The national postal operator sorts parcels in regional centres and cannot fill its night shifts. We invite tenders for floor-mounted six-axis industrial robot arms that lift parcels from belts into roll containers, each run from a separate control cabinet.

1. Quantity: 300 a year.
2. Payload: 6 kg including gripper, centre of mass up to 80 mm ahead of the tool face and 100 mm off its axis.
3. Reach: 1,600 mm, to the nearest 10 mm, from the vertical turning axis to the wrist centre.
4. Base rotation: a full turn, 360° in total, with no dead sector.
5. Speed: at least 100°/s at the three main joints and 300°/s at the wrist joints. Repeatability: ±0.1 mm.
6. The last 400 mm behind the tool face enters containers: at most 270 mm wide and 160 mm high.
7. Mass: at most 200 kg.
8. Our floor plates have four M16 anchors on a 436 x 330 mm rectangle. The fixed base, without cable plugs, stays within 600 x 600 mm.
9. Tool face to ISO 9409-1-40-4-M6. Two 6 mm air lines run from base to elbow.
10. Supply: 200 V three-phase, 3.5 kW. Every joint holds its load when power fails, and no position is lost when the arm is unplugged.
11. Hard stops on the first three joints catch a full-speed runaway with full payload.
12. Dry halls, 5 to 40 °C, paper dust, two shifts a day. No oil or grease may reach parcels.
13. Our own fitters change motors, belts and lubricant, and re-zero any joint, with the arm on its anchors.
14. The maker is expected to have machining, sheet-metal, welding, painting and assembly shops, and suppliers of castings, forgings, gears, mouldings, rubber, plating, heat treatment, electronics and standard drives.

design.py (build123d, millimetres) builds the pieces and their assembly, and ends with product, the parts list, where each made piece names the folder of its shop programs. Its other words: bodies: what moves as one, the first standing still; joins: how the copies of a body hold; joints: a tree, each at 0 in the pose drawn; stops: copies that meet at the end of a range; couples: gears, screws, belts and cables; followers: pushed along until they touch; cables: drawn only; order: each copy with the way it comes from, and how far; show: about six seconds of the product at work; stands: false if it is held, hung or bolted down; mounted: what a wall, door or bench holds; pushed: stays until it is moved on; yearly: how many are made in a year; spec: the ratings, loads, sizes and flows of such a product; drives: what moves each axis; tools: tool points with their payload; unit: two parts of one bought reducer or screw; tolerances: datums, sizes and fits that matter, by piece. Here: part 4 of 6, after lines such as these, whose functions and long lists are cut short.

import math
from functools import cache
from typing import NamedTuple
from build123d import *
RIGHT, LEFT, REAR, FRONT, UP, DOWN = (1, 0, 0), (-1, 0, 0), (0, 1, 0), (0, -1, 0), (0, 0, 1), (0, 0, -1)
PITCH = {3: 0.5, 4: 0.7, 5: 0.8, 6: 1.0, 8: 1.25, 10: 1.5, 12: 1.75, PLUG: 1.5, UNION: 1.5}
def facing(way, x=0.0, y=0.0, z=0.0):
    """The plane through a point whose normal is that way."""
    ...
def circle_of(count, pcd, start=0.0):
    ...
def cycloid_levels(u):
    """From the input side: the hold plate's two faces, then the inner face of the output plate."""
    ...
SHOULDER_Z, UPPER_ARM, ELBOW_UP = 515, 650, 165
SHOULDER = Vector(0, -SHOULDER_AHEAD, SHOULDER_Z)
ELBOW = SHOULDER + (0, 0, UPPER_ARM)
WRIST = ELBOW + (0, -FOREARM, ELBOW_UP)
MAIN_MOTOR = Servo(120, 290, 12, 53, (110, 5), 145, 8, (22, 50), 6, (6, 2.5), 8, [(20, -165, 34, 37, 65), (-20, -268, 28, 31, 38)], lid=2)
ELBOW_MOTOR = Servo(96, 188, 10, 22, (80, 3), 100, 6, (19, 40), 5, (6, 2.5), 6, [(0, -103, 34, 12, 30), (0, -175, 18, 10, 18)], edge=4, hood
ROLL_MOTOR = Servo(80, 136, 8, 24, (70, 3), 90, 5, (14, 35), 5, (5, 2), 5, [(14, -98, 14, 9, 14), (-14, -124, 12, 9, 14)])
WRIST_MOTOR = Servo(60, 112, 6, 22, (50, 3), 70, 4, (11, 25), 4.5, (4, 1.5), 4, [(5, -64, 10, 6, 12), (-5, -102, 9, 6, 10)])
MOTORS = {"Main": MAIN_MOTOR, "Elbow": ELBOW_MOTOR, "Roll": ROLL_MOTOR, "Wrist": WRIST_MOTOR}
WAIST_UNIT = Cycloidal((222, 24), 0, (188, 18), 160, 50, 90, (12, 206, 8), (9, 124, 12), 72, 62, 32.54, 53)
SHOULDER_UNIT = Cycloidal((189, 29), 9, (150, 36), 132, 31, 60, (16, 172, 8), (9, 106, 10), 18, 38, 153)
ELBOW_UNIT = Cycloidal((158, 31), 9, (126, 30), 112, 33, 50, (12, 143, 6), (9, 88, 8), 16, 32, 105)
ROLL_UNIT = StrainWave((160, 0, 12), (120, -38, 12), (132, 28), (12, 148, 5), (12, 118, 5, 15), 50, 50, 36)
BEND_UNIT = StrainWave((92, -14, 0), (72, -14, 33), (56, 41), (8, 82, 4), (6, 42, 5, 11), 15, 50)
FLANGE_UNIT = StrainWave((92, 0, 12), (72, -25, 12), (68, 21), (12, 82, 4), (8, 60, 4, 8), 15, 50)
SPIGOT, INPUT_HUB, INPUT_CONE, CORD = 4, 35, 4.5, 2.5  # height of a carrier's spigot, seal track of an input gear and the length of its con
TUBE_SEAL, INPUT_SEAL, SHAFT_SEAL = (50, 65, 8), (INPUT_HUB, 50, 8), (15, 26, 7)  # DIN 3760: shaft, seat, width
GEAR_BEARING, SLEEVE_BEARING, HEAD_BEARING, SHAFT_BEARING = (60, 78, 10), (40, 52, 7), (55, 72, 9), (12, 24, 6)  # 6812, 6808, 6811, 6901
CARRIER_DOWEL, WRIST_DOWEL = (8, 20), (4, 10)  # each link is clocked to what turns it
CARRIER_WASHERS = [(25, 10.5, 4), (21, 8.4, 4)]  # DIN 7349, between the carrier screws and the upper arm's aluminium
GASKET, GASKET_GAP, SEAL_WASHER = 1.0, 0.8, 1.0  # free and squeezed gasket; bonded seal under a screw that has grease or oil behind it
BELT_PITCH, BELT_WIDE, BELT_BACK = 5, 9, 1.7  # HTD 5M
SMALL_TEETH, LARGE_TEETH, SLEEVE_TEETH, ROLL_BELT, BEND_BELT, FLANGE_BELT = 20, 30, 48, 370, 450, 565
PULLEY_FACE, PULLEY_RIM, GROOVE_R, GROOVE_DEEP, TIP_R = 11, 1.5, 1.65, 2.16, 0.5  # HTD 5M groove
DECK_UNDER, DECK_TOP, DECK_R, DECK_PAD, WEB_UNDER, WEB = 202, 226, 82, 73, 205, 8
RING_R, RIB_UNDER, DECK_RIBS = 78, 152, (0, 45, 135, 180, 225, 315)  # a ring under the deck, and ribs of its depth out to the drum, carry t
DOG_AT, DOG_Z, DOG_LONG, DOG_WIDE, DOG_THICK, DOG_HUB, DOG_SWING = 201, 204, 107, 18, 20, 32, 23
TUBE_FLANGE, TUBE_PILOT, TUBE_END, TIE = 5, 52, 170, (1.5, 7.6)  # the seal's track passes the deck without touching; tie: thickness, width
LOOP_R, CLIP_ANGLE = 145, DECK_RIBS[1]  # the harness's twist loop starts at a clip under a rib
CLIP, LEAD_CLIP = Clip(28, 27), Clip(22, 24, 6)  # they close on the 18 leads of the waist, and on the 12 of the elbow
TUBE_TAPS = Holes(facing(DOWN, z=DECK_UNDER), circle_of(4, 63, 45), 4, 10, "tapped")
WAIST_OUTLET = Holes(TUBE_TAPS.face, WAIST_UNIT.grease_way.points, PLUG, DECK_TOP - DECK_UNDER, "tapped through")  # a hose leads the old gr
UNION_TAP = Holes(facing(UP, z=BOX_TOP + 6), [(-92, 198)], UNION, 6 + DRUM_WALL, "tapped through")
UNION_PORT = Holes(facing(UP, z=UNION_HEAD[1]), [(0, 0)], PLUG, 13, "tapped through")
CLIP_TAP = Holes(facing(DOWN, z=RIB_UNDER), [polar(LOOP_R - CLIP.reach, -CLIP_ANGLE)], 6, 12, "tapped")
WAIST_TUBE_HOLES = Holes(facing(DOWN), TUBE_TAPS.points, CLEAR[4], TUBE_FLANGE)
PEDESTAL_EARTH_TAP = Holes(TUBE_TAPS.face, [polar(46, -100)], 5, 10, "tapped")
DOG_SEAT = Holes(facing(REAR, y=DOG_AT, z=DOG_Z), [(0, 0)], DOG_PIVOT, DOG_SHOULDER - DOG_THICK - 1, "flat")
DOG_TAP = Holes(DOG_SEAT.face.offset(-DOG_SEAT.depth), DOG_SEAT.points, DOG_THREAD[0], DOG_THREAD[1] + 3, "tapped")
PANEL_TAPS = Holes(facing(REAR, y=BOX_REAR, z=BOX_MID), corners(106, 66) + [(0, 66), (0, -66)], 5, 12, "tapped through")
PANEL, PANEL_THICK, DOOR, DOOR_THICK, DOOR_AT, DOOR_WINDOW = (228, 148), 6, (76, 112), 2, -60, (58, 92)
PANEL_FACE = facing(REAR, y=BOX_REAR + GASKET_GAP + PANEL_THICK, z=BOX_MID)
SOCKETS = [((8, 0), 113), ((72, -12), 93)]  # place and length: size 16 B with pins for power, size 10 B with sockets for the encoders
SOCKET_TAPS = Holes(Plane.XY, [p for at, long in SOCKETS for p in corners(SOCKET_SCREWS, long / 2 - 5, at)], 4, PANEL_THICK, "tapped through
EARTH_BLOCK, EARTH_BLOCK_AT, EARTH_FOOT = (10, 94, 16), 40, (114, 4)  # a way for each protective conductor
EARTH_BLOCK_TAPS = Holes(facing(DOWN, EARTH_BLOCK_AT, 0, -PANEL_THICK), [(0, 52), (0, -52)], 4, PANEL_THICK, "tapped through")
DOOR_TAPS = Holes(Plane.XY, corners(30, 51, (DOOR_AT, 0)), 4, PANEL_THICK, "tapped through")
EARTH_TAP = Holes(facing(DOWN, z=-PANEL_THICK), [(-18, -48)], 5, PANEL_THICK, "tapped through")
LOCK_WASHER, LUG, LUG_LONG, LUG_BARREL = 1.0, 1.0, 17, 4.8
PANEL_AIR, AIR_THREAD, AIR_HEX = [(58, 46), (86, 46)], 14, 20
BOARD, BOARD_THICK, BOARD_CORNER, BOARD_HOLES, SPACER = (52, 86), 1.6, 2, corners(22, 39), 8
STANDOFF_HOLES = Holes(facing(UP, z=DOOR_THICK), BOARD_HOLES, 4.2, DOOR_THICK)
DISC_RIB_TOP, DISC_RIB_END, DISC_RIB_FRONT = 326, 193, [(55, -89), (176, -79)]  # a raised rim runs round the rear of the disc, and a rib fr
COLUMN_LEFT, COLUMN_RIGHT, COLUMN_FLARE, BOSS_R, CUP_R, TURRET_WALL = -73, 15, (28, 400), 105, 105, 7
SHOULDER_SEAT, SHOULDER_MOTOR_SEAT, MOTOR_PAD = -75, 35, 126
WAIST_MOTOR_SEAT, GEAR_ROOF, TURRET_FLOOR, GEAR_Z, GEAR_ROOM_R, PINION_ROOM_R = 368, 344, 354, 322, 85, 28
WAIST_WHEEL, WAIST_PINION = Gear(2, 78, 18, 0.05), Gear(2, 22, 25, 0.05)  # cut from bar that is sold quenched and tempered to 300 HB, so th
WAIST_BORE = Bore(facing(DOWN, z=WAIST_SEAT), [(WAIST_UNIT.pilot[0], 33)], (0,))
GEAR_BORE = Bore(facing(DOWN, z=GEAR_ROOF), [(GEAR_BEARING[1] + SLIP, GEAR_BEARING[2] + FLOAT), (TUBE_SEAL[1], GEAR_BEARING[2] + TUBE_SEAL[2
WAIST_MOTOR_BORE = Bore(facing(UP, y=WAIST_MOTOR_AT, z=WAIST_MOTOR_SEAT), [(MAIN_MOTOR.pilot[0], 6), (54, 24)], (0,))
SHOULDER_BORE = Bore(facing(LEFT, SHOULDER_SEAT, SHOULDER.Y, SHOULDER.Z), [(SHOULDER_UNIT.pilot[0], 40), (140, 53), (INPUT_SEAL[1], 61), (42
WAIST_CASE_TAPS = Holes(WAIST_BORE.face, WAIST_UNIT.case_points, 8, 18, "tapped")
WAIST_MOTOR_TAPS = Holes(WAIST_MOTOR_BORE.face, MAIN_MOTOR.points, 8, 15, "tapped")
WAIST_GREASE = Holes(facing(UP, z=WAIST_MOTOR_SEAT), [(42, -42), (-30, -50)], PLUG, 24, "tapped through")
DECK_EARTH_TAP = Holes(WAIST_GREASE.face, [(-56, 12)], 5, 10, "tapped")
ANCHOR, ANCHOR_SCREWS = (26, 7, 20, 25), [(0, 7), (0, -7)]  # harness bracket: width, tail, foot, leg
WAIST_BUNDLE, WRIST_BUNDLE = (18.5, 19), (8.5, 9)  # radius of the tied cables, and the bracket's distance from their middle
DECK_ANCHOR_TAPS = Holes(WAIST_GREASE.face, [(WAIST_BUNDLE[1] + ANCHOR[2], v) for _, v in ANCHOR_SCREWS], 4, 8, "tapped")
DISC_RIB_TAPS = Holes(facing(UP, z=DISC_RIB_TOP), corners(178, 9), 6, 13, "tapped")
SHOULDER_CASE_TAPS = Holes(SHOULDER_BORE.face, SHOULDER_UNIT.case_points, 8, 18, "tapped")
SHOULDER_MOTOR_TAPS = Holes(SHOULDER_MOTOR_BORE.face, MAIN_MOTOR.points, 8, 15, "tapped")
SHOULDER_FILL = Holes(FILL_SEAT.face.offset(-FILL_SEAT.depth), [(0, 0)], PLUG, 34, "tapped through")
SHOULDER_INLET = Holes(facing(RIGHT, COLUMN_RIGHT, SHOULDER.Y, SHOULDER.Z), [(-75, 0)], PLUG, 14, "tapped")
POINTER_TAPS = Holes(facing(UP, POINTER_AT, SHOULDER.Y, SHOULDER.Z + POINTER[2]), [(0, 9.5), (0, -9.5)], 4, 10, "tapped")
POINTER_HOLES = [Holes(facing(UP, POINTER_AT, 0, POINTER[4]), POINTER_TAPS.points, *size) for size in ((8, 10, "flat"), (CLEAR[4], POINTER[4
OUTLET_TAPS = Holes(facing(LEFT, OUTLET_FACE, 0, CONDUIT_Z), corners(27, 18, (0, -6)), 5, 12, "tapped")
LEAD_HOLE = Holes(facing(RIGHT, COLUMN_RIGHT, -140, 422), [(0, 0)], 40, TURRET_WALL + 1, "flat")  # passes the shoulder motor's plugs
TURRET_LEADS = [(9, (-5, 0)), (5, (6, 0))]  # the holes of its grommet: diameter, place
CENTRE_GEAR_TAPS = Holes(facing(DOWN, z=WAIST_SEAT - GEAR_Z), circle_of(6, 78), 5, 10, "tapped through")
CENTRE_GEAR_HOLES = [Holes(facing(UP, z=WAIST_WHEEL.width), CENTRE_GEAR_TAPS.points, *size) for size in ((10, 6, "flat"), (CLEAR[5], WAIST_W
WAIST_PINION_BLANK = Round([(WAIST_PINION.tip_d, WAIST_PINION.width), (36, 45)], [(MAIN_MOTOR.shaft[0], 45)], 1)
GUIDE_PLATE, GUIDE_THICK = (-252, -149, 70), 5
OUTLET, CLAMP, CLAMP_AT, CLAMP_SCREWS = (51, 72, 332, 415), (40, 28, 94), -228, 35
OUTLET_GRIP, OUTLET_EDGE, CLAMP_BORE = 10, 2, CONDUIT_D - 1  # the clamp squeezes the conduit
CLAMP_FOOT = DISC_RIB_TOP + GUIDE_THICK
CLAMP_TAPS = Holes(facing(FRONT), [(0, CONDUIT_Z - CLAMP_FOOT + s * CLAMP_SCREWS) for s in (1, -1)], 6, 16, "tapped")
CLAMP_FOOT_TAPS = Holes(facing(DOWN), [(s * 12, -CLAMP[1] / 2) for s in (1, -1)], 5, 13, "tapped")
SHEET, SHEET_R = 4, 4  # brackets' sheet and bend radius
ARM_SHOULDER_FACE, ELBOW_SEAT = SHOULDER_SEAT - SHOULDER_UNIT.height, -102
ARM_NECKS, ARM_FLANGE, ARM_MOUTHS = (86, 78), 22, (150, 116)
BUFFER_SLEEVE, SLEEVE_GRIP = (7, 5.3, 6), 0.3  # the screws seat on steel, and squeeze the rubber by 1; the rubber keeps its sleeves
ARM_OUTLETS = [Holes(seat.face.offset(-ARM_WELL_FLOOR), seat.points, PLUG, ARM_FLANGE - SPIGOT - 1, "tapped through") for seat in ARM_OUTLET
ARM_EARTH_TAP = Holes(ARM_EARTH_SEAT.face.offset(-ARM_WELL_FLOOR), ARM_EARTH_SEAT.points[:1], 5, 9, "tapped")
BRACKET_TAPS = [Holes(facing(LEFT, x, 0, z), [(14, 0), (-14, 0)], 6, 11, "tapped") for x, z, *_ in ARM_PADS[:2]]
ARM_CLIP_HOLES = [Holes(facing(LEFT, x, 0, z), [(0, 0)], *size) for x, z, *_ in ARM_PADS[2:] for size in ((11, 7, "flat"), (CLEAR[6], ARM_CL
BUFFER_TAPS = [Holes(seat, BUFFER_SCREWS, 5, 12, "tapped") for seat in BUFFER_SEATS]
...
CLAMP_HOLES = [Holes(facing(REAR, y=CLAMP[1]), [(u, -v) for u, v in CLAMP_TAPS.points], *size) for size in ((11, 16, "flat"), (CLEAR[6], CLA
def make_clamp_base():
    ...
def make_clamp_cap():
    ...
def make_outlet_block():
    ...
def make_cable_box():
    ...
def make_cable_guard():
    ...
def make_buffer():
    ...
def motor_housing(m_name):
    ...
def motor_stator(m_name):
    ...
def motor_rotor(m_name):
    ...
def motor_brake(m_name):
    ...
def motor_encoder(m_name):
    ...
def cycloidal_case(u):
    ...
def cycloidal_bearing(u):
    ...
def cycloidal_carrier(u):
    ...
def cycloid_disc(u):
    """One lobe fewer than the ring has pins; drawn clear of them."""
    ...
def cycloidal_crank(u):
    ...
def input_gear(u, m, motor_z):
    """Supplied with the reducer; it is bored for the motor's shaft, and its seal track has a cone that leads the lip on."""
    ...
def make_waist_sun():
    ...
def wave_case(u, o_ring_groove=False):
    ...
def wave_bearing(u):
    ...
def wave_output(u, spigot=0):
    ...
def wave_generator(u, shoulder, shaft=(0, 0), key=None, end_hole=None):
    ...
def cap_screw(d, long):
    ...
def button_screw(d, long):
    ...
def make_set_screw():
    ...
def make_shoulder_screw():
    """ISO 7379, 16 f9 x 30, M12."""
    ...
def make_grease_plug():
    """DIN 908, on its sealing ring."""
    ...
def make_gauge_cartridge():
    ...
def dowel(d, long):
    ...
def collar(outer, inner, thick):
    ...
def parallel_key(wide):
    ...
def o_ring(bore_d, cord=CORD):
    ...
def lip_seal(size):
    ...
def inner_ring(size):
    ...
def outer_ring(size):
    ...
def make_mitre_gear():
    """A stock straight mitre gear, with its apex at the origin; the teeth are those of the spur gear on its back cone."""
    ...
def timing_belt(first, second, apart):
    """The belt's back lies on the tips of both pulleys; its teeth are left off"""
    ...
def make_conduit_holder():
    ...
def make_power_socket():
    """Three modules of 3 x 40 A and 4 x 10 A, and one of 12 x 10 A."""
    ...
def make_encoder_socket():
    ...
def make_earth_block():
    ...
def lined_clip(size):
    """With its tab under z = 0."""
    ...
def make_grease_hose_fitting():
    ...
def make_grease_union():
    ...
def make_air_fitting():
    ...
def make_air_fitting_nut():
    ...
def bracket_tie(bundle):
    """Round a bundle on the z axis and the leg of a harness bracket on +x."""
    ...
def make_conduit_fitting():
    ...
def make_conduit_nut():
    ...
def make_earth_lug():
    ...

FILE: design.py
def grommet(hole_d, wall, leads):
    """With a hole for each lead; it is slit through them, and put round leads that have their plugs on."""
    r, (_, first), (_, second) = hole_d / 2, *leads
    along = math.degrees(math.atan2(second[1] - first[1], second[0] - first[0]))
    with BuildPart() as part:
        spun([(0, 2), (r + 2, 2, 1), (r + 2, 0), (r, 0), (r, -wall), (r + 0.8, -wall), (r - 0.5, -wall - 2), (0, -wall - 2)])
        for hole in (*[disc(*lead) for lead in leads], Pos(*first) * Rot(0, 0, along) * panel(0, hole_d, -0.1, 0.1)):
            prism(hole, Plane.XY, -wall - 2, 2, mode=Mode.SUBTRACT)
    return part.part


def make_hand_hole_plug():
    r, wall = HAND_HOLE / 2, CROTCH_WALL
    with BuildPart() as part:
        spun([(0, 2), (r + 3, 2, 1), (r + 3, 0), (r, 0), (r, -wall), (r + 1, -wall), (r - 0.5, -wall - 2), (r - 4, -wall - 2), (r - 4, -1), (0, -1)])
    return part.part


# ------------------------------------------------------------------ places
ARM, HOUSING, FORK = Pos(SHOULDER), Pos(ELBOW), Pos(WRIST)
FLIP = Rot(180, 0, 0)
PANEL_AT = PANEL_FACE.location
DOOR_OUTSIDE = PANEL_AT * Pos(DOOR_AT, 0, DOOR_THICK)
BOARD_AT = DOOR_OUTSIDE * FLIP * Pos(0, 0, SPACER)
WAIST_AT, SHOULDER_AT, ELBOW_AT, ROLL_AT = WAIST_BORE.face.location, SHOULDER_BORE.face.location, HOUSING * ELBOW_BORE.face.location, HOUSING * ROLL_BORE.face.location
BEND_AT, FLANGE_AT = FORK * facing(RIGHT, BEND_SEAT).location, FORK * NOSE_TAPS.face.location
COVER_AT, SLEEVE_AT = HOUSING * COVER_TAPS.face.location, HOUSING * facing(REAR, y=SLEEVE_FROM, z=ELBOW_UP).location
TUBE_AT, TOOL_AT = HOUSING * facing(FRONT, y=BARREL_FRONT - ROOT_GAP, z=ELBOW_UP).location, FLANGE_AT * Pos(0, 0, FLANGE_UNIT.output[1])
MOTOR_1 = WAIST_MOTOR_BORE.face.location * Rot(0, 180, 0)
MOTOR_2 = facing(LEFT, SHOULDER_MOTOR_SEAT, SHOULDER.Y, SHOULDER.Z).location
ROTOR_3 = HOUSING * facing(LEFT, ELBOW_MOTOR_SEAT).location
MOTOR_3 = ROTOR_3 * Rot(0, 0, 90)
MOTOR_4 = HOUSING * facing(FRONT, ROLL_MOTOR_AT, ROLL_MOTOR_SEAT, ELBOW_UP).location
MOTOR_5, MOTOR_6 = [FORK * taps.face.location for taps in PLATE_TAPS]
ROTOR_1 = MOTOR_1 * Rot(0, 0, 90)  # a tooth stands in the wheel's gap
WAIST_PINION_END = ROTOR_1 * Pos(0, 0, MAIN_MOTOR.shoulder + WAIST_PINION_BLANK.length)
ROLL_PULLEY_AT, SLEEVE_PULLEY_AT = MOTOR_4 * Pos(0, 0, ROLL_MOTOR.shoulder), SLEEVE_AT * SLEEVE_PULLEY_TAPS.face.location
ROLL_PULLEY_END = ROLL_PULLEY_AT * Pos(0, 0, ROLL_PULLEY.length)
CROSS_AT, FLANGE_MITRE_AT = FORK * facing(RIGHT).location, FORK * facing(FRONT).location * Rot(0, 0, 180 / MITRE.teeth)
SMALL_PULLEYS = [MOTOR_5 * Pos(0, 0, WRIST_MOTOR.shoulder), MOTOR_6 * Pos(0, 0, WRIST_MOTOR.shoulder), CROSS_AT * Pos(0, 0, PULLEY_FROM)]
LARGE_PULLEY_AT = FORK * facing(LEFT, BEND_PULLEY_FROM).location
PULLEY_ENDS = [p * Pos(0, 0, SMALL_PULLEY.length) for p in SMALL_PULLEYS] + [LARGE_PULLEY_AT * Pos(0, 0, LARGE_PULLEY.length)]
BELT_IN = (PULLEY_FACE + BELT_WIDE) / 2
LIDS = [FORK * taps.face.location for taps in LID_TAPS]
BRACKETS = [ARM * taps.face.location * Rot(0, 0, turn) for taps, turn in zip(BRACKET_TAPS, (0, 180))]
HOLDERS = [p * leg_plane(BRACKET[2], BRACKET_ANGLE).location * Pos(0, HOLDER_AT, 0) * FLIP * Rot(0, 0, 90 + turn) for p, turn in zip(BRACKETS, HOLDER_TURNS)]
CLAMP_PLACE = Pos(CLAMP_AT, 0, CLAMP_FOOT)
SERVICE_AT = COVER_AT * Pos(0, 0, COVER_THICK)
ROLL_PLATE_AT, EARTH_BLOCK_PLACE = SERVICE_AT * Pos(ROLL_MOTOR_AT, 0, 0), PANEL_AT * EARTH_BLOCK_TAPS.face.location
DOG_PLACE, UNION_AT = DOG_SEAT.face.location * Rot(0, 0, -DOG_SWING), UNION_TAP.places()[0]  # the dog leans on its left flank
LEAD_CLIPS = [h.places(link, -h.depth)[0] * Rot(0, 0, turn) * Pos(LEAD_CLIP.reach, 0, 0) for h, link, turn in ((ARM_CLIP_HOLES[1], ARM, 0), (ARM_CLIP_HOLES[3], ARM, 0), (BOX_CLIP_HOLE, SERVICE_AT, 90))]
HATCHES = [FORK * taps.face.location for taps in HATCH_TAPS]
CLIP_AT = Rot(0, 0, CLIP_ANGLE) * Pos(LOOP_R, 0, RIB_UNDER)
AIR_PLACES = [PANEL_AT * Pos(*p, 0) for p in PANEL_AIR] + [SERVICE_AT * Pos(*p, 0) * FLIP for p in SERVICE_AIR]
EARTH_PLACES = [taps.places(link)[0] * Rot(0, 0, turn) for taps, link, turn in ((EARTH_TAP, PANEL_AT, 0), (DECK_EARTH_TAP, Location(), 90), (COVER_EARTH_TAP, COVER_AT, 0),
                                                                                 (PEDESTAL_EARTH_TAP, Location(), 180), (ARM_EARTH_TAP, ARM, 180), (FORK_EARTH_TAP, FORK, -90))]
ANCHOR_FACES = [DECK_ANCHOR_TAPS.face.location, FORK * FLANGE_BACK.location * Pos(WRIST_BUNDLE_AT, 0, 0), SERVICE_AT * Pos(GUARD_BUNDLE_AT, 0, GUARD[4])]
INLET_AT = SERVICE_AT * INLET_HOLE.face.location
BUFFER_PLACES = [p for taps in BUFFER_TAPS for p in taps.places(ARM)]
GEAR_ENDS = [at * Pos(0, 0, 13 - u.pilot[1]) for at, u in ((SHOULDER_AT, SHOULDER_UNIT), (ELBOW_AT, ELBOW_UNIT))]
PLUG_PLACES = [p for taps, link in ((WAIST_GREASE, Location()), (SHOULDER_FILL, Location()), (SHOULDER_INLET, Location()), (ELBOW_FILL, HOUSING), (ELBOW_DRAIN, HOUSING),
                                    (UNION_PORT, UNION_AT), (ARM_OUTLETS[0], ARM), (ARM_OUTLETS[1], ARM)) for p in taps.places(link)]

CARRIERS = ((WAIST_UNIT, WAIST_AT), (SHOULDER_UNIT, SHOULDER_AT), (ELBOW_UNIT, ELBOW_AT))
CARRIER_PINS, WRIST_PINS = [[seat.places(at, -seat.depth)[0] for seat, at in seats] for seats in (
    [(u.pin_hole, at) for u, at in CARRIERS], [(ROOT_PIN_HOLE, TUBE_AT), (TIP_PIN_HOLE, TUBE_AT), (HEAD_PIN_HOLE, FORK), (TOOL_CLOCK_HOLE, TOOL_AT)])]
WAIST_TUBE_AT = Pos(0, 0, DECK_UNDER - TUBE_FLANGE)
BEND_SHAFT = (BEND_PULLEY_FROM - BEND_SEAT, LARGE_PULLEY.length - 1.5)  # shoulder, length
BEND_SHAFT_TAP = WRIST_MOTOR.end_hole._replace(face=facing(DOWN, z=BEND_SHAFT[0] - BEND_SHAFT[1]))


class Screws(NamedTuple):
    body: str
    places: list
    d: int
    long: int
    button: bool = False

    def fitted(self):
        return [place * (button_screw if self.button else cap_screw)(self.d, self.long) for place in self.places]


def screws(body, taps, grip, long, link=Location(), button=False):
    """Screws in those tapped holes, through a piece of that grip."""
    return Screws(body, taps.places(link, grip), taps.d, long, button)


SCREWS = {
    "Waist carrier screw": screws("pedestal", WAIST_UNIT.carrier_holes, DECK_TOP - DECK_UNDER, 45, WAIST_AT),
    "Waist tube screw": screws("pedestal", TUBE_TAPS, WAIST_TUBE_HOLES.depth, 12),
    "Harness clip screw, thread lock": screws("pedestal", CLIP_TAP, CLIP.tab, 12),
    "Earth block screw": screws("pedestal", EARTH_BLOCK_TAPS, EARTH_FOOT[1], 10, PANEL_AT),
    "Panel screw": screws("pedestal", PANEL_TAPS, GASKET_GAP + PANEL_THICK, 16, button=True),
    "Socket screw": screws("pedestal", SOCKET_TAPS, 4, 10, PANEL_AT),
    "Door screw": screws("pedestal", DOOR_TAPS, DOOR_THICK, 8, PANEL_AT, True),
    "Board screw": Screws("pedestal", [BOARD_AT * Pos(*p, BOARD_THICK) for p in BOARD_HOLES], 3, 6, True),
    "Earth screw": Screws("", [p * Pos(0, 0, LOCK_WASHER + LUG) for p in EARTH_PLACES], 5, 8, True),
    "Harness bracket screw, thread lock": Screws("", DECK_ANCHOR_TAPS.places(lift=SHEET) + FORK_ANCHOR_TAPS.places(FORK, SHEET), 4, 10),
    "Waist case screw": screws("turret", WAIST_CASE_TAPS, WAIST_UNIT.flange[1], 40),
    "Centre gear screw, thread lock": screws("centre gear", CENTRE_GEAR_TAPS, WAIST_WHEEL.width - CENTRE_GEAR_HOLES[0].depth, 20, WAIST_AT),
    "Waist pinion screw, thread lock": Screws("waist rotor", [WAIST_PINION_END * Pos(0, 0, 3)], 8, 20),
    "Waist motor screw": screws("turret", WAIST_MOTOR_TAPS, MAIN_MOTOR.flange, 25),
    "Shoulder case screw": screws("turret", SHOULDER_CASE_TAPS, SHOULDER_UNIT.flange[1] - SHOULDER_UNIT.sunk, 35),
    "Shoulder gear screw, thread lock": Screws("shoulder rotor", [GEAR_ENDS[0] * Pos(0, 0, SEAL_WASHER)], MAIN_MOTOR.end_screw, 55),
    "Shoulder motor screw": screws("turret", SHOULDER_MOTOR_TAPS, MAIN_MOTOR.flange, 25),
    "Pointer screw": screws("turret", POINTER_TAPS, POINTER_HOLES[1].depth - POINTER_HOLES[0].depth, 30),
    "Outlet screw, thread lock": screws("turret", OUTLET_TAPS, OUTLET_GRIP, 20),
    "Guide plate screw, thread lock": screws("turret", DISC_RIB_TAPS._replace(points=[p for p in DISC_RIB_TAPS.points if p[0] < 0]), GUIDE_THICK, 16, button=True),
    "Clamp foot screw": screws("turret", CLAMP_FOOT_TAPS, GUIDE_THICK, 16, CLAMP_PLACE, True),
    "Clamp screw": screws("turret", CLAMP_TAPS, CLAMP[1] - CLAMP_HOLES[0].depth, 25, CLAMP_PLACE),
    "Shoulder carrier screw": screws("upper arm", SHOULDER_UNIT.carrier_holes, ARM_FLANGE + CARRIER_WASHERS[0][2], 45, SHOULDER_AT),
    "Elbow carrier screw": screws("upper arm", ELBOW_UNIT.carrier_holes, ARM_FLANGE + CARRIER_WASHERS[1][2], 40, ELBOW_AT),
    "Buffer screw, thread lock": Screws("upper arm", [p * Pos(0, 0, BUFFER_SLEEVE[2]) for p in BUFFER_PLACES], 5, 16, True),
    "Bracket screw, thread lock": Screws("upper arm", [p for taps in BRACKET_TAPS for p in taps.places(ARM, SHEET)], 6, 12, True),
    "Holder screw, thread lock": Screws("upper arm", [p for holder in HOLDERS for p in HOLDER_TAPS.places(holder, SHEET)], 5, 10, True),
    "Arm clip screw": Screws("upper arm", [seat.places(ARM, -seat.depth)[0] for seat in ARM_CLIP_HOLES[::2]], 6, 40),
    "Elbow case screw": screws("elbow", ELBOW_CASE_TAPS, ELBOW_UNIT.flange[1] - ELBOW_UNIT.sunk, 35, HOUSING),
    "Elbow gear screw, thread lock": Screws("elbow rotor", [GEAR_ENDS[1] * Pos(0, 0, SEAL_WASHER)], ELBOW_MOTOR.end_screw, 70),
    "Elbow motor screw": screws("elbow", ELBOW_MOTOR_TAPS, ELBOW_MOTOR.flange, 20, HOUSING),
    "Elbow rib screw": screws("elbow", ELBOW_RIB_TAP, 0, 8, HOUSING, True),  # shuts a thread for the user's cable clip
    "Roll case screw": screws("elbow", ROLL_CASE_TAPS, ROLL_UNIT.flange[2], 25, HOUSING),
    "Sleeve screw, thread lock": screws("roll gear", SLEEVE_TAPS, SLEEVE_FLANGE[1], 12, ROLL_AT),
    "Sleeve pulley screw, thread lock": screws("roll gear", SLEEVE_PULLEY_TAPS, SLEEVE_PULLEY.length, 25, SLEEVE_AT),
    "Roll pulley screw, thread lock": Screws("roll rotor", [ROLL_PULLEY_END * Pos(0, 0, 2)], 5, 12),
    "Roll motor screw": screws("elbow", ROLL_MOTOR_TAPS, ROLL_MOTOR.flange, 16, ROLL_PLATE_AT),
    "Roll plate screw": screws("elbow", ROLL_PLATE_TAPS, ROLL_PLATE[2], 12, COVER_AT),
    "Gear cover screw": screws("elbow", COVER_TAPS, COVER_THICK, 25, HOUSING),
    "Guard screw": screws("elbow", GUARD_TAPS, GUARD[4], 10, COVER_AT, True),
    "Guard bracket screw": screws("elbow", GUARD_ANCHOR_TAPS, GUARD[4] + SHEET, 16, COVER_AT),
    "Belt cover screw": screws("elbow", BELT_COVER_TAPS, BELT_COVER_THICK, 8, HOUSING, True),
    "Box clip screw": Screws("elbow", BOX_CLIP_HOLE.places(SERVICE_AT, BOX_WASHER[2]), 6, 30, True),
    "Cable box screw": screws("elbow", CABLE_BOX_TAPS, EAR, 12, COVER_AT),
    "Service plate screw, thread lock": screws("elbow", SERVICE_TAPS, SERVICE_THICK, 12, COVER_AT),
    "Forearm screw": screws("forearm", ROLL_UNIT.output_holes, ROOT_FLANGE, 25, ROLL_AT),
    "Fork screw": screws("forearm", TIP_TAPS, FORK_FLANGE, 25, TUBE_AT),
    "Bend case screw": screws("forearm", BEND_CASE_TAPS, -BEND_UNIT.flange[1], 25, FORK),
    "Wrist motor screw": Screws("forearm", [p for motor in (MOTOR_5, MOTOR_6) for p in MOTOR_PLATE_TAPS.places(motor, WRIST_MOTOR.flange)], 4, 10),
    "Motor plate screw": Screws("forearm", [p for taps in PLATE_TAPS for p in taps.places(FORK, MOTOR_PLATE[2])], 4, 12),
    "Wrist cover screw": Screws("forearm", [p for taps in LID_TAPS for p in taps.places(FORK, GASKET_GAP + LID_GRIP)], 4, 16),
    "Socket cover screw": Screws("forearm", [p for taps in HATCH_TAPS for p in taps.places(FORK, GASKET_GAP + HATCH_THICK)], 4, 10, True),
    "Pulley screw, thread lock": Screws("", [p * Pos(0, 0, PULLEY_RIM) for p in PULLEY_ENDS], 4, 10, True),
    "Bend output screw": screws("head", BEND_UNIT.output_holes, HEAD_WALL + SEAL_WASHER, 20, BEND_AT),
    "Trunnion screw": screws("head", TRUNNION_TAPS, TRUNNION_GRIP + SEAL_WASHER, 35, FORK),
    "Flange case screw": screws("head", NOSE_TAPS, FLANGE_UNIT.flange[2], 20, FORK),
    "Tool flange screw, thread lock": screws("flange", FLANGE_UNIT.output_holes, TOOL_HOLES[1].depth - TOOL_HOLES[0].depth, 10, FLANGE_AT),
}


def bearing_places(u, at):
    return [at * Pos(0, 0, z) for z in (2.05 - u.pilot[1], cycloid_levels(u)[2] + 0.05)]


def disc_places(u, at):
    hold = cycloid_levels(u)[1]
    return [at * Pos(0, 0, hold + 1), at * Pos(0, 0, hold + 22) * FLIP]


def crank_places(u, at):
    return [at * Pos(*p, 0) for p in circle_of(3, 2 * u.crank_r)]


def copies(piece, places):
    return [place * piece for place in places]


if __name__ == "__main__":
    main, wrist = (MOTOR_1, MOTOR_2), (MOTOR_5, MOTOR_6)
    shaft_bearings = [CROSS_AT * Pos(0, 0, x) for x in (TRUNNION_SEAT, PULLEY_FROM - SHAFT_BEARING[2])]
    assembly = Compound(children=[
        Location() * make_pedestal(),  # Pedestal-1
        WAIST_TUBE_AT * make_waist_tube(),  # Waist cable tube-1
        CLIP_AT * lined_clip(CLIP),  # Harness clip-1
        *copies(lined_clip(LEAD_CLIP), LEAD_CLIPS),  # Lead clip
        WAIST_OUTLET.places()[0] * make_grease_hose_fitting(),  # Grease hose fitting-1
        UNION_AT * make_grease_union(),  # Grease union-1
        DOG_PLACE * make_stop_dog(),  # Stop dog-1
        DOG_TAP.places()[0] * make_shoulder_screw(),  # Dog pivot screw, thread lock-1
        PANEL_TAPS.face.location * Pos(0, 0, (GASKET_GAP - GASKET) / 2) * make_panel_gasket(),  # Panel gasket-1
        PANEL_AT * make_connector_panel(),  # Connector panel-1
        PANEL_AT * Pos(*SOCKETS[0][0], 0) * make_power_socket(),  # Motor power socket-1
        PANEL_AT * Pos(*SOCKETS[1][0], 0) * make_encoder_socket(),  # Encoder socket-1
        EARTH_BLOCK_PLACE * make_earth_block(),  # Earth block-1
        *copies(make_air_fitting(), AIR_PLACES),  # Air fitting
        *copies(make_air_fitting_nut(), [p * Pos(0, 0, -4 - (PANEL_THICK, SERVICE_THICK)[k // 2]) for k, p in enumerate(AIR_PLACES)]),  # Air fitting nut
        PANEL_AT * Pos(DOOR_AT, 0, 0) * make_battery_door(),  # Battery door-1
        *copies(collar(STANDOFF_HOLES.d, 3, SPACER), [DOOR_OUTSIDE * FLIP * Pos(*p, 0) for p in BOARD_HOLES]),  # Board standoff
        BOARD_AT * make_battery_board(),  # Battery board-1
        WAIST_AT * cycloidal_case(WAIST_UNIT),  # Waist reducer case-1
        WAIST_AT * cycloidal_carrier(WAIST_UNIT),  # Waist reducer carrier-1
        WAIST_AT * make_waist_sun(),  # Waist reducer sun-1
        *copies(dowel(*CARRIER_DOWEL), CARRIER_PINS),  # Carrier dowel
        *copies(cycloidal_bearing(WAIST_UNIT), bearing_places(WAIST_UNIT, WAIST_AT)),  # Waist main bearing
        *copies(cycloid_disc(WAIST_UNIT), disc_places(WAIST_UNIT, WAIST_AT)),  # Waist cycloid disc
        *copies(cycloidal_crank(WAIST_UNIT), crank_places(WAIST_UNIT, WAIST_AT)),  # Waist crankshaft
        WAIST_AT * Pos(0, 0, -7.7) * o_ring(WAIST_UNIT.pilot[0] - 4),  # Waist O-ring-1
        WAIST_AT * Pos(0, 0, WAIST_UNIT.height - 5.7) * o_ring(TUBE_SEAL[0] - 1),  # Tube O-ring-1
        Pos(0, 0, GEAR_Z) * make_centre_gear(),  # Centre gear-1
        Pos(0, 0, GEAR_ROOF) * inner_ring(GEAR_BEARING),  # Centre gear bearing inner-1
        Pos(0, 0, GEAR_ROOF) * outer_ring(GEAR_BEARING),  # Centre gear bearing outer-1
        Pos(0, 0, GEAR_ROOF + GEAR_BORE.steps[1][1]) * FLIP * lip_seal(TUBE_SEAL),  # Tube seal-1
        Location() * make_turret(),  # Turret-1
        *copies(motor_housing("Main"), main),  # Main motor housing
        *copies(motor_stator("Main"), main),  # Main motor stator
        *copies(motor_rotor("Main"), (ROTOR_1, MOTOR_2)),  # Main motor rotor
        *copies(motor_brake("Main"), main),  # Main motor brake
        *copies(motor_encoder("Main"), main),  # Main motor encoder
        WAIST_PINION_END * FLIP * make_waist_pinion(),  # Waist pinion-1
        WAIST_PINION_END * collar(28, 9, 3),  # Waist pinion washer-1
        *copies(make_grease_plug(), PLUG_PLACES),  # Grease plug
        LEAD_HOLE.face.location * grommet(LEAD_HOLE.d, TURRET_WALL, TURRET_LEADS),  # Lead grommet-1
        *copies(make_harness_bracket(), [at * Pos(bundle[1] + ANCHOR[2], 0, 0) * Rot(0, 0, 90) for at, bundle in zip(ANCHOR_FACES, (WAIST_BUNDLE, WRIST_BUNDLE, WRIST_BUNDLE))]),  # Harness bracket
        ANCHOR_FACES[0] * Pos(0, 0, ANCHOR[3] / 2) * bracket_tie(WAIST_BUNDLE),  # Turret harness tie-1
        *copies(bracket_tie(WRIST_BUNDLE), [at * Pos(0, 0, ANCHOR[3] / 2) for at in ANCHOR_FACES[1:]]),  # Wrist harness tie
        ARM * make_zero_pointer(),  # Zero pointer-1
        OUTLET_TAPS.face.location * make_outlet_block(),  # Outlet block-1
        Pos(0, 0, DISC_RIB_TOP) * make_guide_plate(),  # Guide plate-1
        CLAMP_PLACE * make_clamp_base(),  # Conduit clamp base-1
        CLAMP_PLACE * Rot(0, 0, 180) * make_clamp_cap(),  # Conduit clamp cap-1
        SHOULDER_AT * cycloidal_case(SHOULDER_UNIT),  # Shoulder reducer case-1
        SHOULDER_AT * cycloidal_carrier(SHOULDER_UNIT),  # Shoulder reducer carrier-1
        SHOULDER_AT * input_gear(SHOULDER_UNIT, MAIN_MOTOR, SHOULDER_SEAT - SHOULDER_MOTOR_SEAT),  # Shoulder input gear-1
        GEAR_ENDS[0] * collar(13, MAIN_MOTOR.end_screw, SEAL_WASHER),  # Shoulder seal washer-1
        *copies(cycloidal_bearing(SHOULDER_UNIT), bearing_places(SHOULDER_UNIT, SHOULDER_AT)),  # Shoulder main bearing
        *copies(cycloid_disc(SHOULDER_UNIT), disc_places(SHOULDER_UNIT, SHOULDER_AT)),  # Shoulder cycloid disc
        *copies(cycloidal_crank(SHOULDER_UNIT), crank_places(SHOULDER_UNIT, SHOULDER_AT)),  # Shoulder crankshaft
        SHOULDER_AT * Pos(0, 0, -7.7) * o_ring(SHOULDER_UNIT.pilot[0] - 4),  # Shoulder O-ring-1
        *copies(lip_seal(INPUT_SEAL), [at * Pos(0, 0, -seat.steps[2][1]) for at, seat in ((SHOULDER_AT, SHOULDER_BORE), (ELBOW_AT, ELBOW_BORE))]),  # Input seal
        ARM * make_upper_arm(),  # Upper arm-1
        *copies(collar(*CARRIER_WASHERS[0]), SHOULDER_UNIT.carrier_holes.places(SHOULDER_AT, ARM_FLANGE)),  # Shoulder carrier washer
        *copies(collar(*CARRIER_WASHERS[1]), ELBOW_UNIT.carrier_holes.places(ELBOW_AT, ARM_FLANGE)),  # Elbow carrier washer
        *copies(make_buffer(), [ARM * taps.face.location for taps in BUFFER_TAPS]),  # Stop buffer
        *copies(collar(*BUFFER_SLEEVE), BUFFER_PLACES),  # Buffer sleeve
        *copies(make_conduit_bracket(), BRACKETS),  # Conduit bracket
        *copies(make_conduit_holder(), HOLDERS),  # Conduit holder
        ELBOW_AT * cycloidal_case(ELBOW_UNIT),  # Elbow reducer case-1
        ELBOW_AT * cycloidal_carrier(ELBOW_UNIT),  # Elbow reducer carrier-1
        ELBOW_AT * input_gear(ELBOW_UNIT, ELBOW_MOTOR, ELBOW_SEAT - ELBOW_MOTOR_SEAT),  # Elbow input gear-1
        GEAR_ENDS[1] * collar(10, ELBOW_MOTOR.end_screw, SEAL_WASHER),  # Elbow seal washer-1
        *copies(cycloidal_bearing(ELBOW_UNIT), bearing_places(ELBOW_UNIT, ELBOW_AT)),  # Elbow main bearing
        *copies(cycloid_disc(ELBOW_UNIT), disc_places(ELBOW_UNIT, ELBOW_AT)),  # Elbow cycloid disc
        *copies(cycloidal_crank(ELBOW_UNIT), crank_places(ELBOW_UNIT, ELBOW_AT)),  # Elbow crankshaft
        ELBOW_AT * Pos(0, 0, -7.7) * o_ring(ELBOW_UNIT.pilot[0] - 4),  # Elbow O-ring-1
        HOUSING * make_elbow_housing(),  # Elbow housing-1
        MOTOR_3 * motor_housing("Elbow"),  # Elbow motor housing-1
        MOTOR_3 * motor_stator("Elbow"),  # Elbow motor stator-1
        ROTOR_3 * motor_rotor("Elbow"),  # Elbow motor rotor-1
        MOTOR_3 * motor_brake("Elbow"),  # Elbow motor brake-1
        MOTOR_3 * motor_encoder("Elbow"),  # Elbow motor encoder-1
        ROLL_AT * wave_case(ROLL_UNIT),  # Roll circular spline-1
        ROLL_AT * wave_bearing(ROLL_UNIT),  # Roll crossed roller bearing-1
        ROLL_AT * wave_output(ROLL_UNIT),  # Roll flexspline-1
        ROLL_AT * wave_generator(ROLL_UNIT, ROLL_INPUT_END),  # Roll wave generator-1
        SLEEVE_AT * make_roll_sleeve(),  # Roll sleeve-1
        *copies(dowel(*WRIST_DOWEL), WRIST_PINS),  # Wrist dowel
        SLEEVE_PULLEY_AT * make_sleeve_pulley(),  # Sleeve pulley-1

        SLEEVE_PULLEY_AT * Pos(0, 0, SLEEVE_PULLEY.length - BELT_IN) * timing_belt(SLEEVE_TEETH, LARGE_TEETH, ROLL_MOTOR_AT),  # Roll belt-1
        COVER_AT * inner_ring(SLEEVE_BEARING),  # Sleeve bearing inner-1
        COVER_AT * outer_ring(SLEEVE_BEARING),  # Sleeve bearing outer-1
        COVER_AT * make_gear_cover(),  # Gear cover-1
        *copies(dowel(DOWEL, 16), COVER_DOWELS.places(HOUSING, -COVER_DOWELS.depth)),  # Cover dowel
        MOTOR_4 * motor_housing("Roll"),  # Roll motor housing-1
        MOTOR_4 * motor_stator("Roll"),  # Roll motor stator-1
        MOTOR_4 * motor_rotor("Roll"),  # Roll motor rotor-1
        MOTOR_4 * motor_brake("Roll"),  # Roll motor brake-1
        MOTOR_4 * motor_encoder("Roll"),  # Roll motor encoder-1
        ROLL_PLATE_AT * make_roll_motor_plate(),  # Roll motor plate-1
        ROLL_PULLEY_AT * make_roll_pulley(),  # Roll motor pulley-1
        ROLL_PULLEY_END * collar(18, 5.5, 2),  # Roll pulley washer-1
        SERVICE_AT * make_cable_guard(),  # Cable guard-1
        SERVICE_AT * make_cable_box(),  # Cable box-1
        BOX_CLIP_HOLE.places(SERVICE_AT, -BOX_SLEEVE[2])[0] * collar(*BOX_SLEEVE),  # Box clip sleeve-1
        BOX_CLIP_HOLE.places(SERVICE_AT)[0] * collar(*BOX_WASHER),  # Box clip washer-1
        INLET_AT * make_conduit_fitting(),  # Conduit fitting-1
        INLET_AT * Pos(0, 0, -CABLE_BOX_WALL - 7) * make_conduit_nut(),  # Conduit fitting nut-1
        SERVICE_AT * CABLE_BOX_OUTLETS[0].face.location * grommet(CABLE_BOX_OUTLETS[0].d, CABLE_BOX_WALL, OUTLET_LEADS[0]),  # Elbow lead grommet-1
        SERVICE_AT * CABLE_BOX_OUTLETS[1].face.location * grommet(CABLE_BOX_OUTLETS[1].d, CABLE_BOX_WALL, OUTLET_LEADS[1]),  # Roll lead grommet-1
        SERVICE_AT * CABLE_BOX_OUTLETS[2].face.location * grommet(CABLE_BOX_OUTLETS[2].d, CABLE_BOX_WALL, OUTLET_LEADS[2]),  # Box grommet-1
        HOUSING * BELT_COVER_TAPS.face.location * make_belt_cover(),  # Belt cover-1
        SERVICE_AT * make_service_plate(),  # Service plate-1
        TUBE_AT * make_forearm_tube(),  # Forearm tube-1
        FORK * make_wrist_fork(),  # Wrist fork-1
        FORK * facing(FRONT, y=FORK_CROTCH - 1).location * make_hand_hole_plug(),  # Hand hole plug-1
        *copies(make_socket_cover_gasket(), [p * Pos(0, 0, (GASKET_GAP - GASKET) / 2) for p in HATCHES]),  # Socket cover gasket
        *copies(make_socket_cover(), [p * Pos(0, 0, GASKET_GAP) for p in HATCHES]),  # Socket cover
        FORK * GAUGE_TAP.face.location * make_gauge_cartridge(),  # Zeroing cartridge-1
        *copies(motor_housing("Wrist"), wrist),  # Wrist motor housing
        *copies(motor_stator("Wrist"), wrist),  # Wrist motor stator
        *copies(motor_rotor("Wrist"), wrist),  # Wrist motor rotor
        *copies(motor_brake("Wrist"), wrist),  # Wrist motor brake
        *copies(motor_encoder("Wrist"), wrist),  # Wrist motor encoder
        *copies(make_motor_plate(), wrist),  # Motor plate
        *copies(make_small_pulley(), SMALL_PULLEYS),  # Small pulley
        LARGE_PULLEY_AT * make_large_pulley(),  # Large pulley-1
        *copies(make_small_pulley_rim(), PULLEY_ENDS[:3]),  # Small pulley rim
        PULLEY_ENDS[3] * make_large_pulley_rim(),  # Large pulley rim-1
        PULLEY_ENDS[3] * Pos(0, 0, -BELT_IN) * timing_belt(LARGE_TEETH, SMALL_TEETH, BEND_MOTOR_AT),  # Bend belt-1
        PULLEY_ENDS[2] * Pos(0, 0, -BELT_IN) * timing_belt(SMALL_TEETH, SMALL_TEETH, FLANGE_MOTOR_AT),  # Flange belt-1
        *copies(make_cover_gasket(), [p * Pos(0, 0, (GASKET_GAP - GASKET) / 2) for p in LIDS]),  # Cover gasket
        LIDS[0] * Pos(0, 0, GASKET_GAP) * make_left_wrist_cover(),  # Left wrist cover-1
        LIDS[1] * Pos(0, 0, GASKET_GAP) * make_right_wrist_cover(),  # Right wrist cover-1
        BEND_AT * wave_case(BEND_UNIT),  # Bend circular spline-1
        BEND_AT * wave_bearing(BEND_UNIT),  # Bend crossed roller bearing-1
        BEND_AT * wave_output(BEND_UNIT),  # Bend flexspline-1
        BEND_AT * wave_generator(BEND_UNIT, BEND_SHAFT[0], (WRIST_MOTOR.shaft[0], BEND_SHAFT[1]), WRIST_MOTOR.key, BEND_SHAFT_TAP),  # Bend wave generator-1
        FORK * make_wrist_head(),  # Wrist head-1
        *copies(make_grease_plug(), [p for taps in OIL_TAPS for p in taps.places(FORK)]),  # Oil plug
        *copies(collar(9, 5, SEAL_WASHER), BEND_UNIT.output_holes.places(BEND_AT, HEAD_WALL)),  # Bend output washer
        CROSS_AT * Pos(0, 0, TRUNNION_FROM) * make_trunnion(),  # Trunnion-1
        *copies(collar(7, 4, SEAL_WASHER), TRUNNION_TAPS.places(FORK, TRUNNION_GRIP)),  # Trunnion washer
        CROSS_AT * Pos(0, 0, TRUNNION_FROM + sum(TRUNNION_GROOVE[1:]) / 2) * o_ring(HEAD_BEARING[0] - 3, TRUNNION_CORD),  # Trunnion O-ring-1
        CROSS_AT * Pos(0, 0, TRUNNION_FROM + SHAFT_SEAL[2]) * FLIP * lip_seal(SHAFT_SEAL),  # Shaft seal-1
        shaft_bearings[0] * Pos(0, 0, SHAFT_BEARING[2]) * make_bearing_spacer(),  # Bearing spacer-1
        CROSS_AT * Pos(0, 0, HEAD_BOSS) * inner_ring(HEAD_BEARING),  # Head bearing inner-1
        CROSS_AT * Pos(0, 0, HEAD_BOSS) * outer_ring(HEAD_BEARING),  # Head bearing outer-1
        *copies(inner_ring(SHAFT_BEARING), shaft_bearings),  # Shaft bearing inner
        *copies(outer_ring(SHAFT_BEARING), shaft_bearings),  # Shaft bearing outer
        CROSS_AT * Pos(0, 0, SHAFT_FROM) * make_cross_shaft(),  # Cross shaft-1
        CROSS_AT * facing(RIGHT, MITRE_BORE / 2 + MITRE_KEY[1], 0, SHAFT_FROM + KEYSEATS[0][3]).location * parallel_key(MITRE_KEY[0]),  # Mitre key-1
        CROSS_AT * facing(RIGHT, WRIST_MOTOR.shaft[0] / 2 + WRIST_MOTOR.key[1], 0, SHAFT_FROM + KEYSEATS[1][3]).location * parallel_key(WRIST_MOTOR.key[0]),  # Pulley key-1
        *copies(make_mitre_gear(), (CROSS_AT, FLANGE_MITRE_AT)),  # Mitre gear
        *copies(make_set_screw(), [p for at in (CROSS_AT, FLANGE_MITRE_AT) for p in MITRE_TAP.places(at, (MITRE_BORE - MITRE_HUB) / 2 + MITRE_KEY[1] + 5)]),  # Mitre set screw, thread lock
        FLANGE_AT * wave_case(FLANGE_UNIT, o_ring_groove=True),  # Flange circular spline-1
        FLANGE_AT * Pos(0, 0, -7.7) * o_ring(FLANGE_UNIT.body[0] - 4),  # Flange O-ring-1
        FLANGE_AT * wave_bearing(FLANGE_UNIT),  # Flange crossed roller bearing-1
        FLANGE_AT * wave_output(FLANGE_UNIT, TOOL_FLANGE.inside[0][0]),  # Flange flexspline-1
        FLANGE_MITRE_AT * Pos(0, 0, FLANGE_SEAT) * wave_generator(FLANGE_UNIT, MITRE_BACK - FLANGE_SEAT, (MITRE_BORE, MITRE_BACK - MITRE_SHAFT_END), MITRE_KEY),  # Flange wave generator-1
        TOOL_AT * make_tool_flange(),  # Tool flange-1
        *SCREWS["Waist carrier screw"].fitted(),  # Waist carrier screw
        *SCREWS["Waist tube screw"].fitted(),  # Waist tube screw
        *SCREWS["Harness clip screw, thread lock"].fitted(),  # Harness clip screw, thread lock
        *SCREWS["Earth block screw"].fitted(),  # Earth block screw
        *SCREWS["Panel screw"].fitted(),  # Panel screw
        *SCREWS["Socket screw"].fitted(),  # Socket screw
        *SCREWS["Door screw"].fitted(),  # Door screw
        *SCREWS["Board screw"].fitted(),  # Board screw
        *copies(collar(10, 5.3, LOCK_WASHER), EARTH_PLACES),  # Earth lock washer
        *copies(make_earth_lug(), [p * Pos(0, 0, LOCK_WASHER) for p in EARTH_PLACES]),  # Earth lug
        *SCREWS["Earth screw"].fitted(),  # Earth screw
        *SCREWS["Harness bracket screw, thread lock"].fitted(),  # Harness bracket screw, thread lock
        *SCREWS["Waist case screw"].fitted(),  # Waist case screw
        *SCREWS["Centre gear screw, thread lock"].fitted(),  # Centre gear screw, thread lock
        *SCREWS["Waist pinion screw, thread lock"].fitted(),  # Waist pinion screw, thread lock
        *SCREWS["Waist motor screw"].fitted(),  # Waist motor screw
        *SCREWS["Shoulder case screw"].fitted(),  # Shoulder case screw
        *SCREWS["Shoulder gear screw, thread lock"].fitted(),  # Shoulder gear screw, thread lock
        *SCREWS["Shoulder motor screw"].fitted(),  # Shoulder motor screw
        *SCREWS["Pointer screw"].fitted(),  # Pointer screw
        *SCREWS["Outlet screw, thread lock"].fitted(),  # Outlet screw, thread lock
        *SCREWS["Guide plate screw, thread lock"].fitted(),  # Guide plate screw, thread lock
        *SCREWS["Clamp foot screw"].fitted(),  # Clamp foot screw
        *SCREWS["Clamp screw"].fitted(),  # Clamp screw
        *SCREWS["Shoulder carrier screw"].fitted(),  # Shoulder carrier screw
        *SCREWS["Elbow carrier screw"].fitted(),  # Elbow carrier screw
        *SCREWS["Buffer screw, thread lock"].fitted(),  # Buffer screw, thread lock
        *SCREWS["Bracket screw, thread lock"].fitted(),  # Bracket screw, thread lock
        *SCREWS["Holder screw, thread lock"].fitted(),  # Holder screw, thread lock
        *SCREWS["Arm clip screw"].fitted(),  # Arm clip screw
        *SCREWS["Elbow case screw"].fitted(),  # Elbow case screw
        *SCREWS["Elbow gear screw, thread lock"].fitted(),  # Elbow gear screw, thread lock
        *SCREWS["Elbow motor screw"].fitted(),  # Elbow motor screw
        *SCREWS["Elbow rib screw"].fitted(),  # Elbow rib screw
        *SCREWS["Roll case screw"].fitted(),  # Roll case screw
        *SCREWS["Sleeve screw, thread lock"].fitted(),  # Sleeve screw, thread lock
        *SCREWS["Sleeve pulley screw, thread lock"].fitted(),  # Sleeve pulley screw, thread lock
        *SCREWS["Roll pulley screw, thread lock"].fitted(),  # Roll pulley screw, thread lock
        *SCREWS["Roll motor screw"].fitted(),  # Roll motor screw
        *SCREWS["Roll plate screw"].fitted(),  # Roll plate screw
        *SCREWS["Gear cover screw"].fitted(),  # Gear cover screw
        *SCREWS["Guard screw"].fitted(),  # Guard screw
        *SCREWS["Guard bracket screw"].fitted(),  # Guard bracket screw
        *SCREWS["Belt cover screw"].fitted(),  # Belt cover screw
        *SCREWS["Box clip screw"].fitted(),  # Box clip screw
        *SCREWS["Cable box screw"].fitted(),  # Cable box screw
        *SCREWS["Service plate screw, thread lock"].fitted(),  # Service plate screw, thread lock
        *SCREWS["Forearm screw"].fitted(),  # Forearm screw
        *SCREWS["Fork screw"].fitted(),  # Fork screw
        *SCREWS["Bend case screw"].fitted(),  # Bend case screw
        *SCREWS["Wrist motor screw"].fitted(),  # Wrist motor screw
        *SCREWS["Motor plate screw"].fitted(),  # Motor plate screw
        *SCREWS["Wrist cover screw"].fitted(),  # Wrist cover screw
        *SCREWS["Socket cover screw"].fitted(),  # Socket cover screw
        *SCREWS["Pulley screw, thread lock"].fitted(),  # Pulley screw, thread lock
        *SCREWS["Bend output screw"].fitted(),  # Bend output screw
        *SCREWS["Trunnion screw"].fitted(),  # Trunnion screw
        *SCREWS["Flange case screw"].fitted(),  # Flange case screw
        *SCREWS["Tool flange screw, thread lock"].fitted(),  # Tool flange screw, thread lock
    ])

# ------------------------------------------------------------------ the product
ORANGE, CHARCOAL, BLACK = "#e8861c paint", "#3c3c3e paint", "#28282a paint"
IRON, CAST_ALU, BAR_ALU, TOUGH_STEEL, SHAFT_STEEL, SHEET_STEEL, PLATE_STEEL = "ductile iron", "aluminium A356", "aluminium 6061-T6", "alloy steel 42CrMo4", "steel C45", "steel DC01", "mild steel S235"
LINK_TEMPER = "T6, 70 HB at least"  # upper arm, elbow housing, forearm tube, wrist fork and wrist head are A356-T6: the foundry solution treats, quenches and ages them before they are machined


def made(name, material, finish):
    return {name: {"folder": name.lower().replace(" ", "_"), "material": material, "finish": finish}}


def bought(name, sold_as, material="steel", finish="steel", grams=None, taps=(), **more):
    words = {"bought": sold_as, "material": material, "finish": finish, **more}
    words |= {"grams": grams} if grams else {}
    return {name: words | ({"threads": [t for holes in taps for t in holes.threads()]} if taps else {})}


def thread(male, d, start, end, pitch=None):
    return [{"male": male, "d": d, "pitch": pitch or PITCH[d], "from": [0, 0, start], "to": [0, 0, end]}]


def motor_pieces(size, sold_as, grams):
    parts = (("housing", "aluminium", BLACK), ("stator", "steel", "copper"), ("rotor", "steel", "steel"), ("brake", "steel", "zinc steel"), ("encoder", "PC", "#1f6b3a plastic"))
    return {k: v for (part, material, finish), g in zip(parts, grams) for k, v in bought(f"{size} motor {part}", sold_as, material, finish, g, [MOTORS[size].end_hole] * (part == "rotor")).items()}


def cycloidal_pieces(joint, u, sold_as, grams, case_finish, sun, sun_taps=()):
    parts = (("reducer case", case_finish, ()), ("reducer carrier", "steel", [u.carrier_holes]), (sun, "steel", sun_taps), ("main bearing", "chrome", ()), ("cycloid disc", "blackened steel", ()), ("crankshaft", "steel", ()))
    return {k: v for (part, finish, taps), g in zip(parts, grams) for k, v in bought(f"{joint} {part}", sold_as, "steel", finish, g, taps).items()}


def wave_pieces(joint, u, sold_as, grams, input_taps=()):
    parts = (("circular spline", "blackened steel", ()), ("crossed roller bearing", "chrome", ()), ("flexspline", "blackened steel", [u.output_holes]), ("wave generator", "steel", input_taps))
    return {k: v for (part, finish, taps), g in zip(parts, grams) for k, v in bought(f"{joint} {part}", sold_as, "steel", finish, g, taps).items()}


def bearing_pieces(name, sold_as, grams):
    return bought(f"{name} inner", sold_as, grams=0.35 * grams) | bought(f"{name} outer", sold_as, grams=0.65 * grams)


def seal_piece(name, size):
    return bought(name, "radial lip seal DIN 3760 {} x {} x {} FKM".format(*size), "rubber FKM", "black rubber")


def o_ring_piece(name, bore_d, cord=CORD):
    return bought(name, f"ORING {bore_d}x{cord}", "rubber NBR", "black rubber")


PIECES = {}
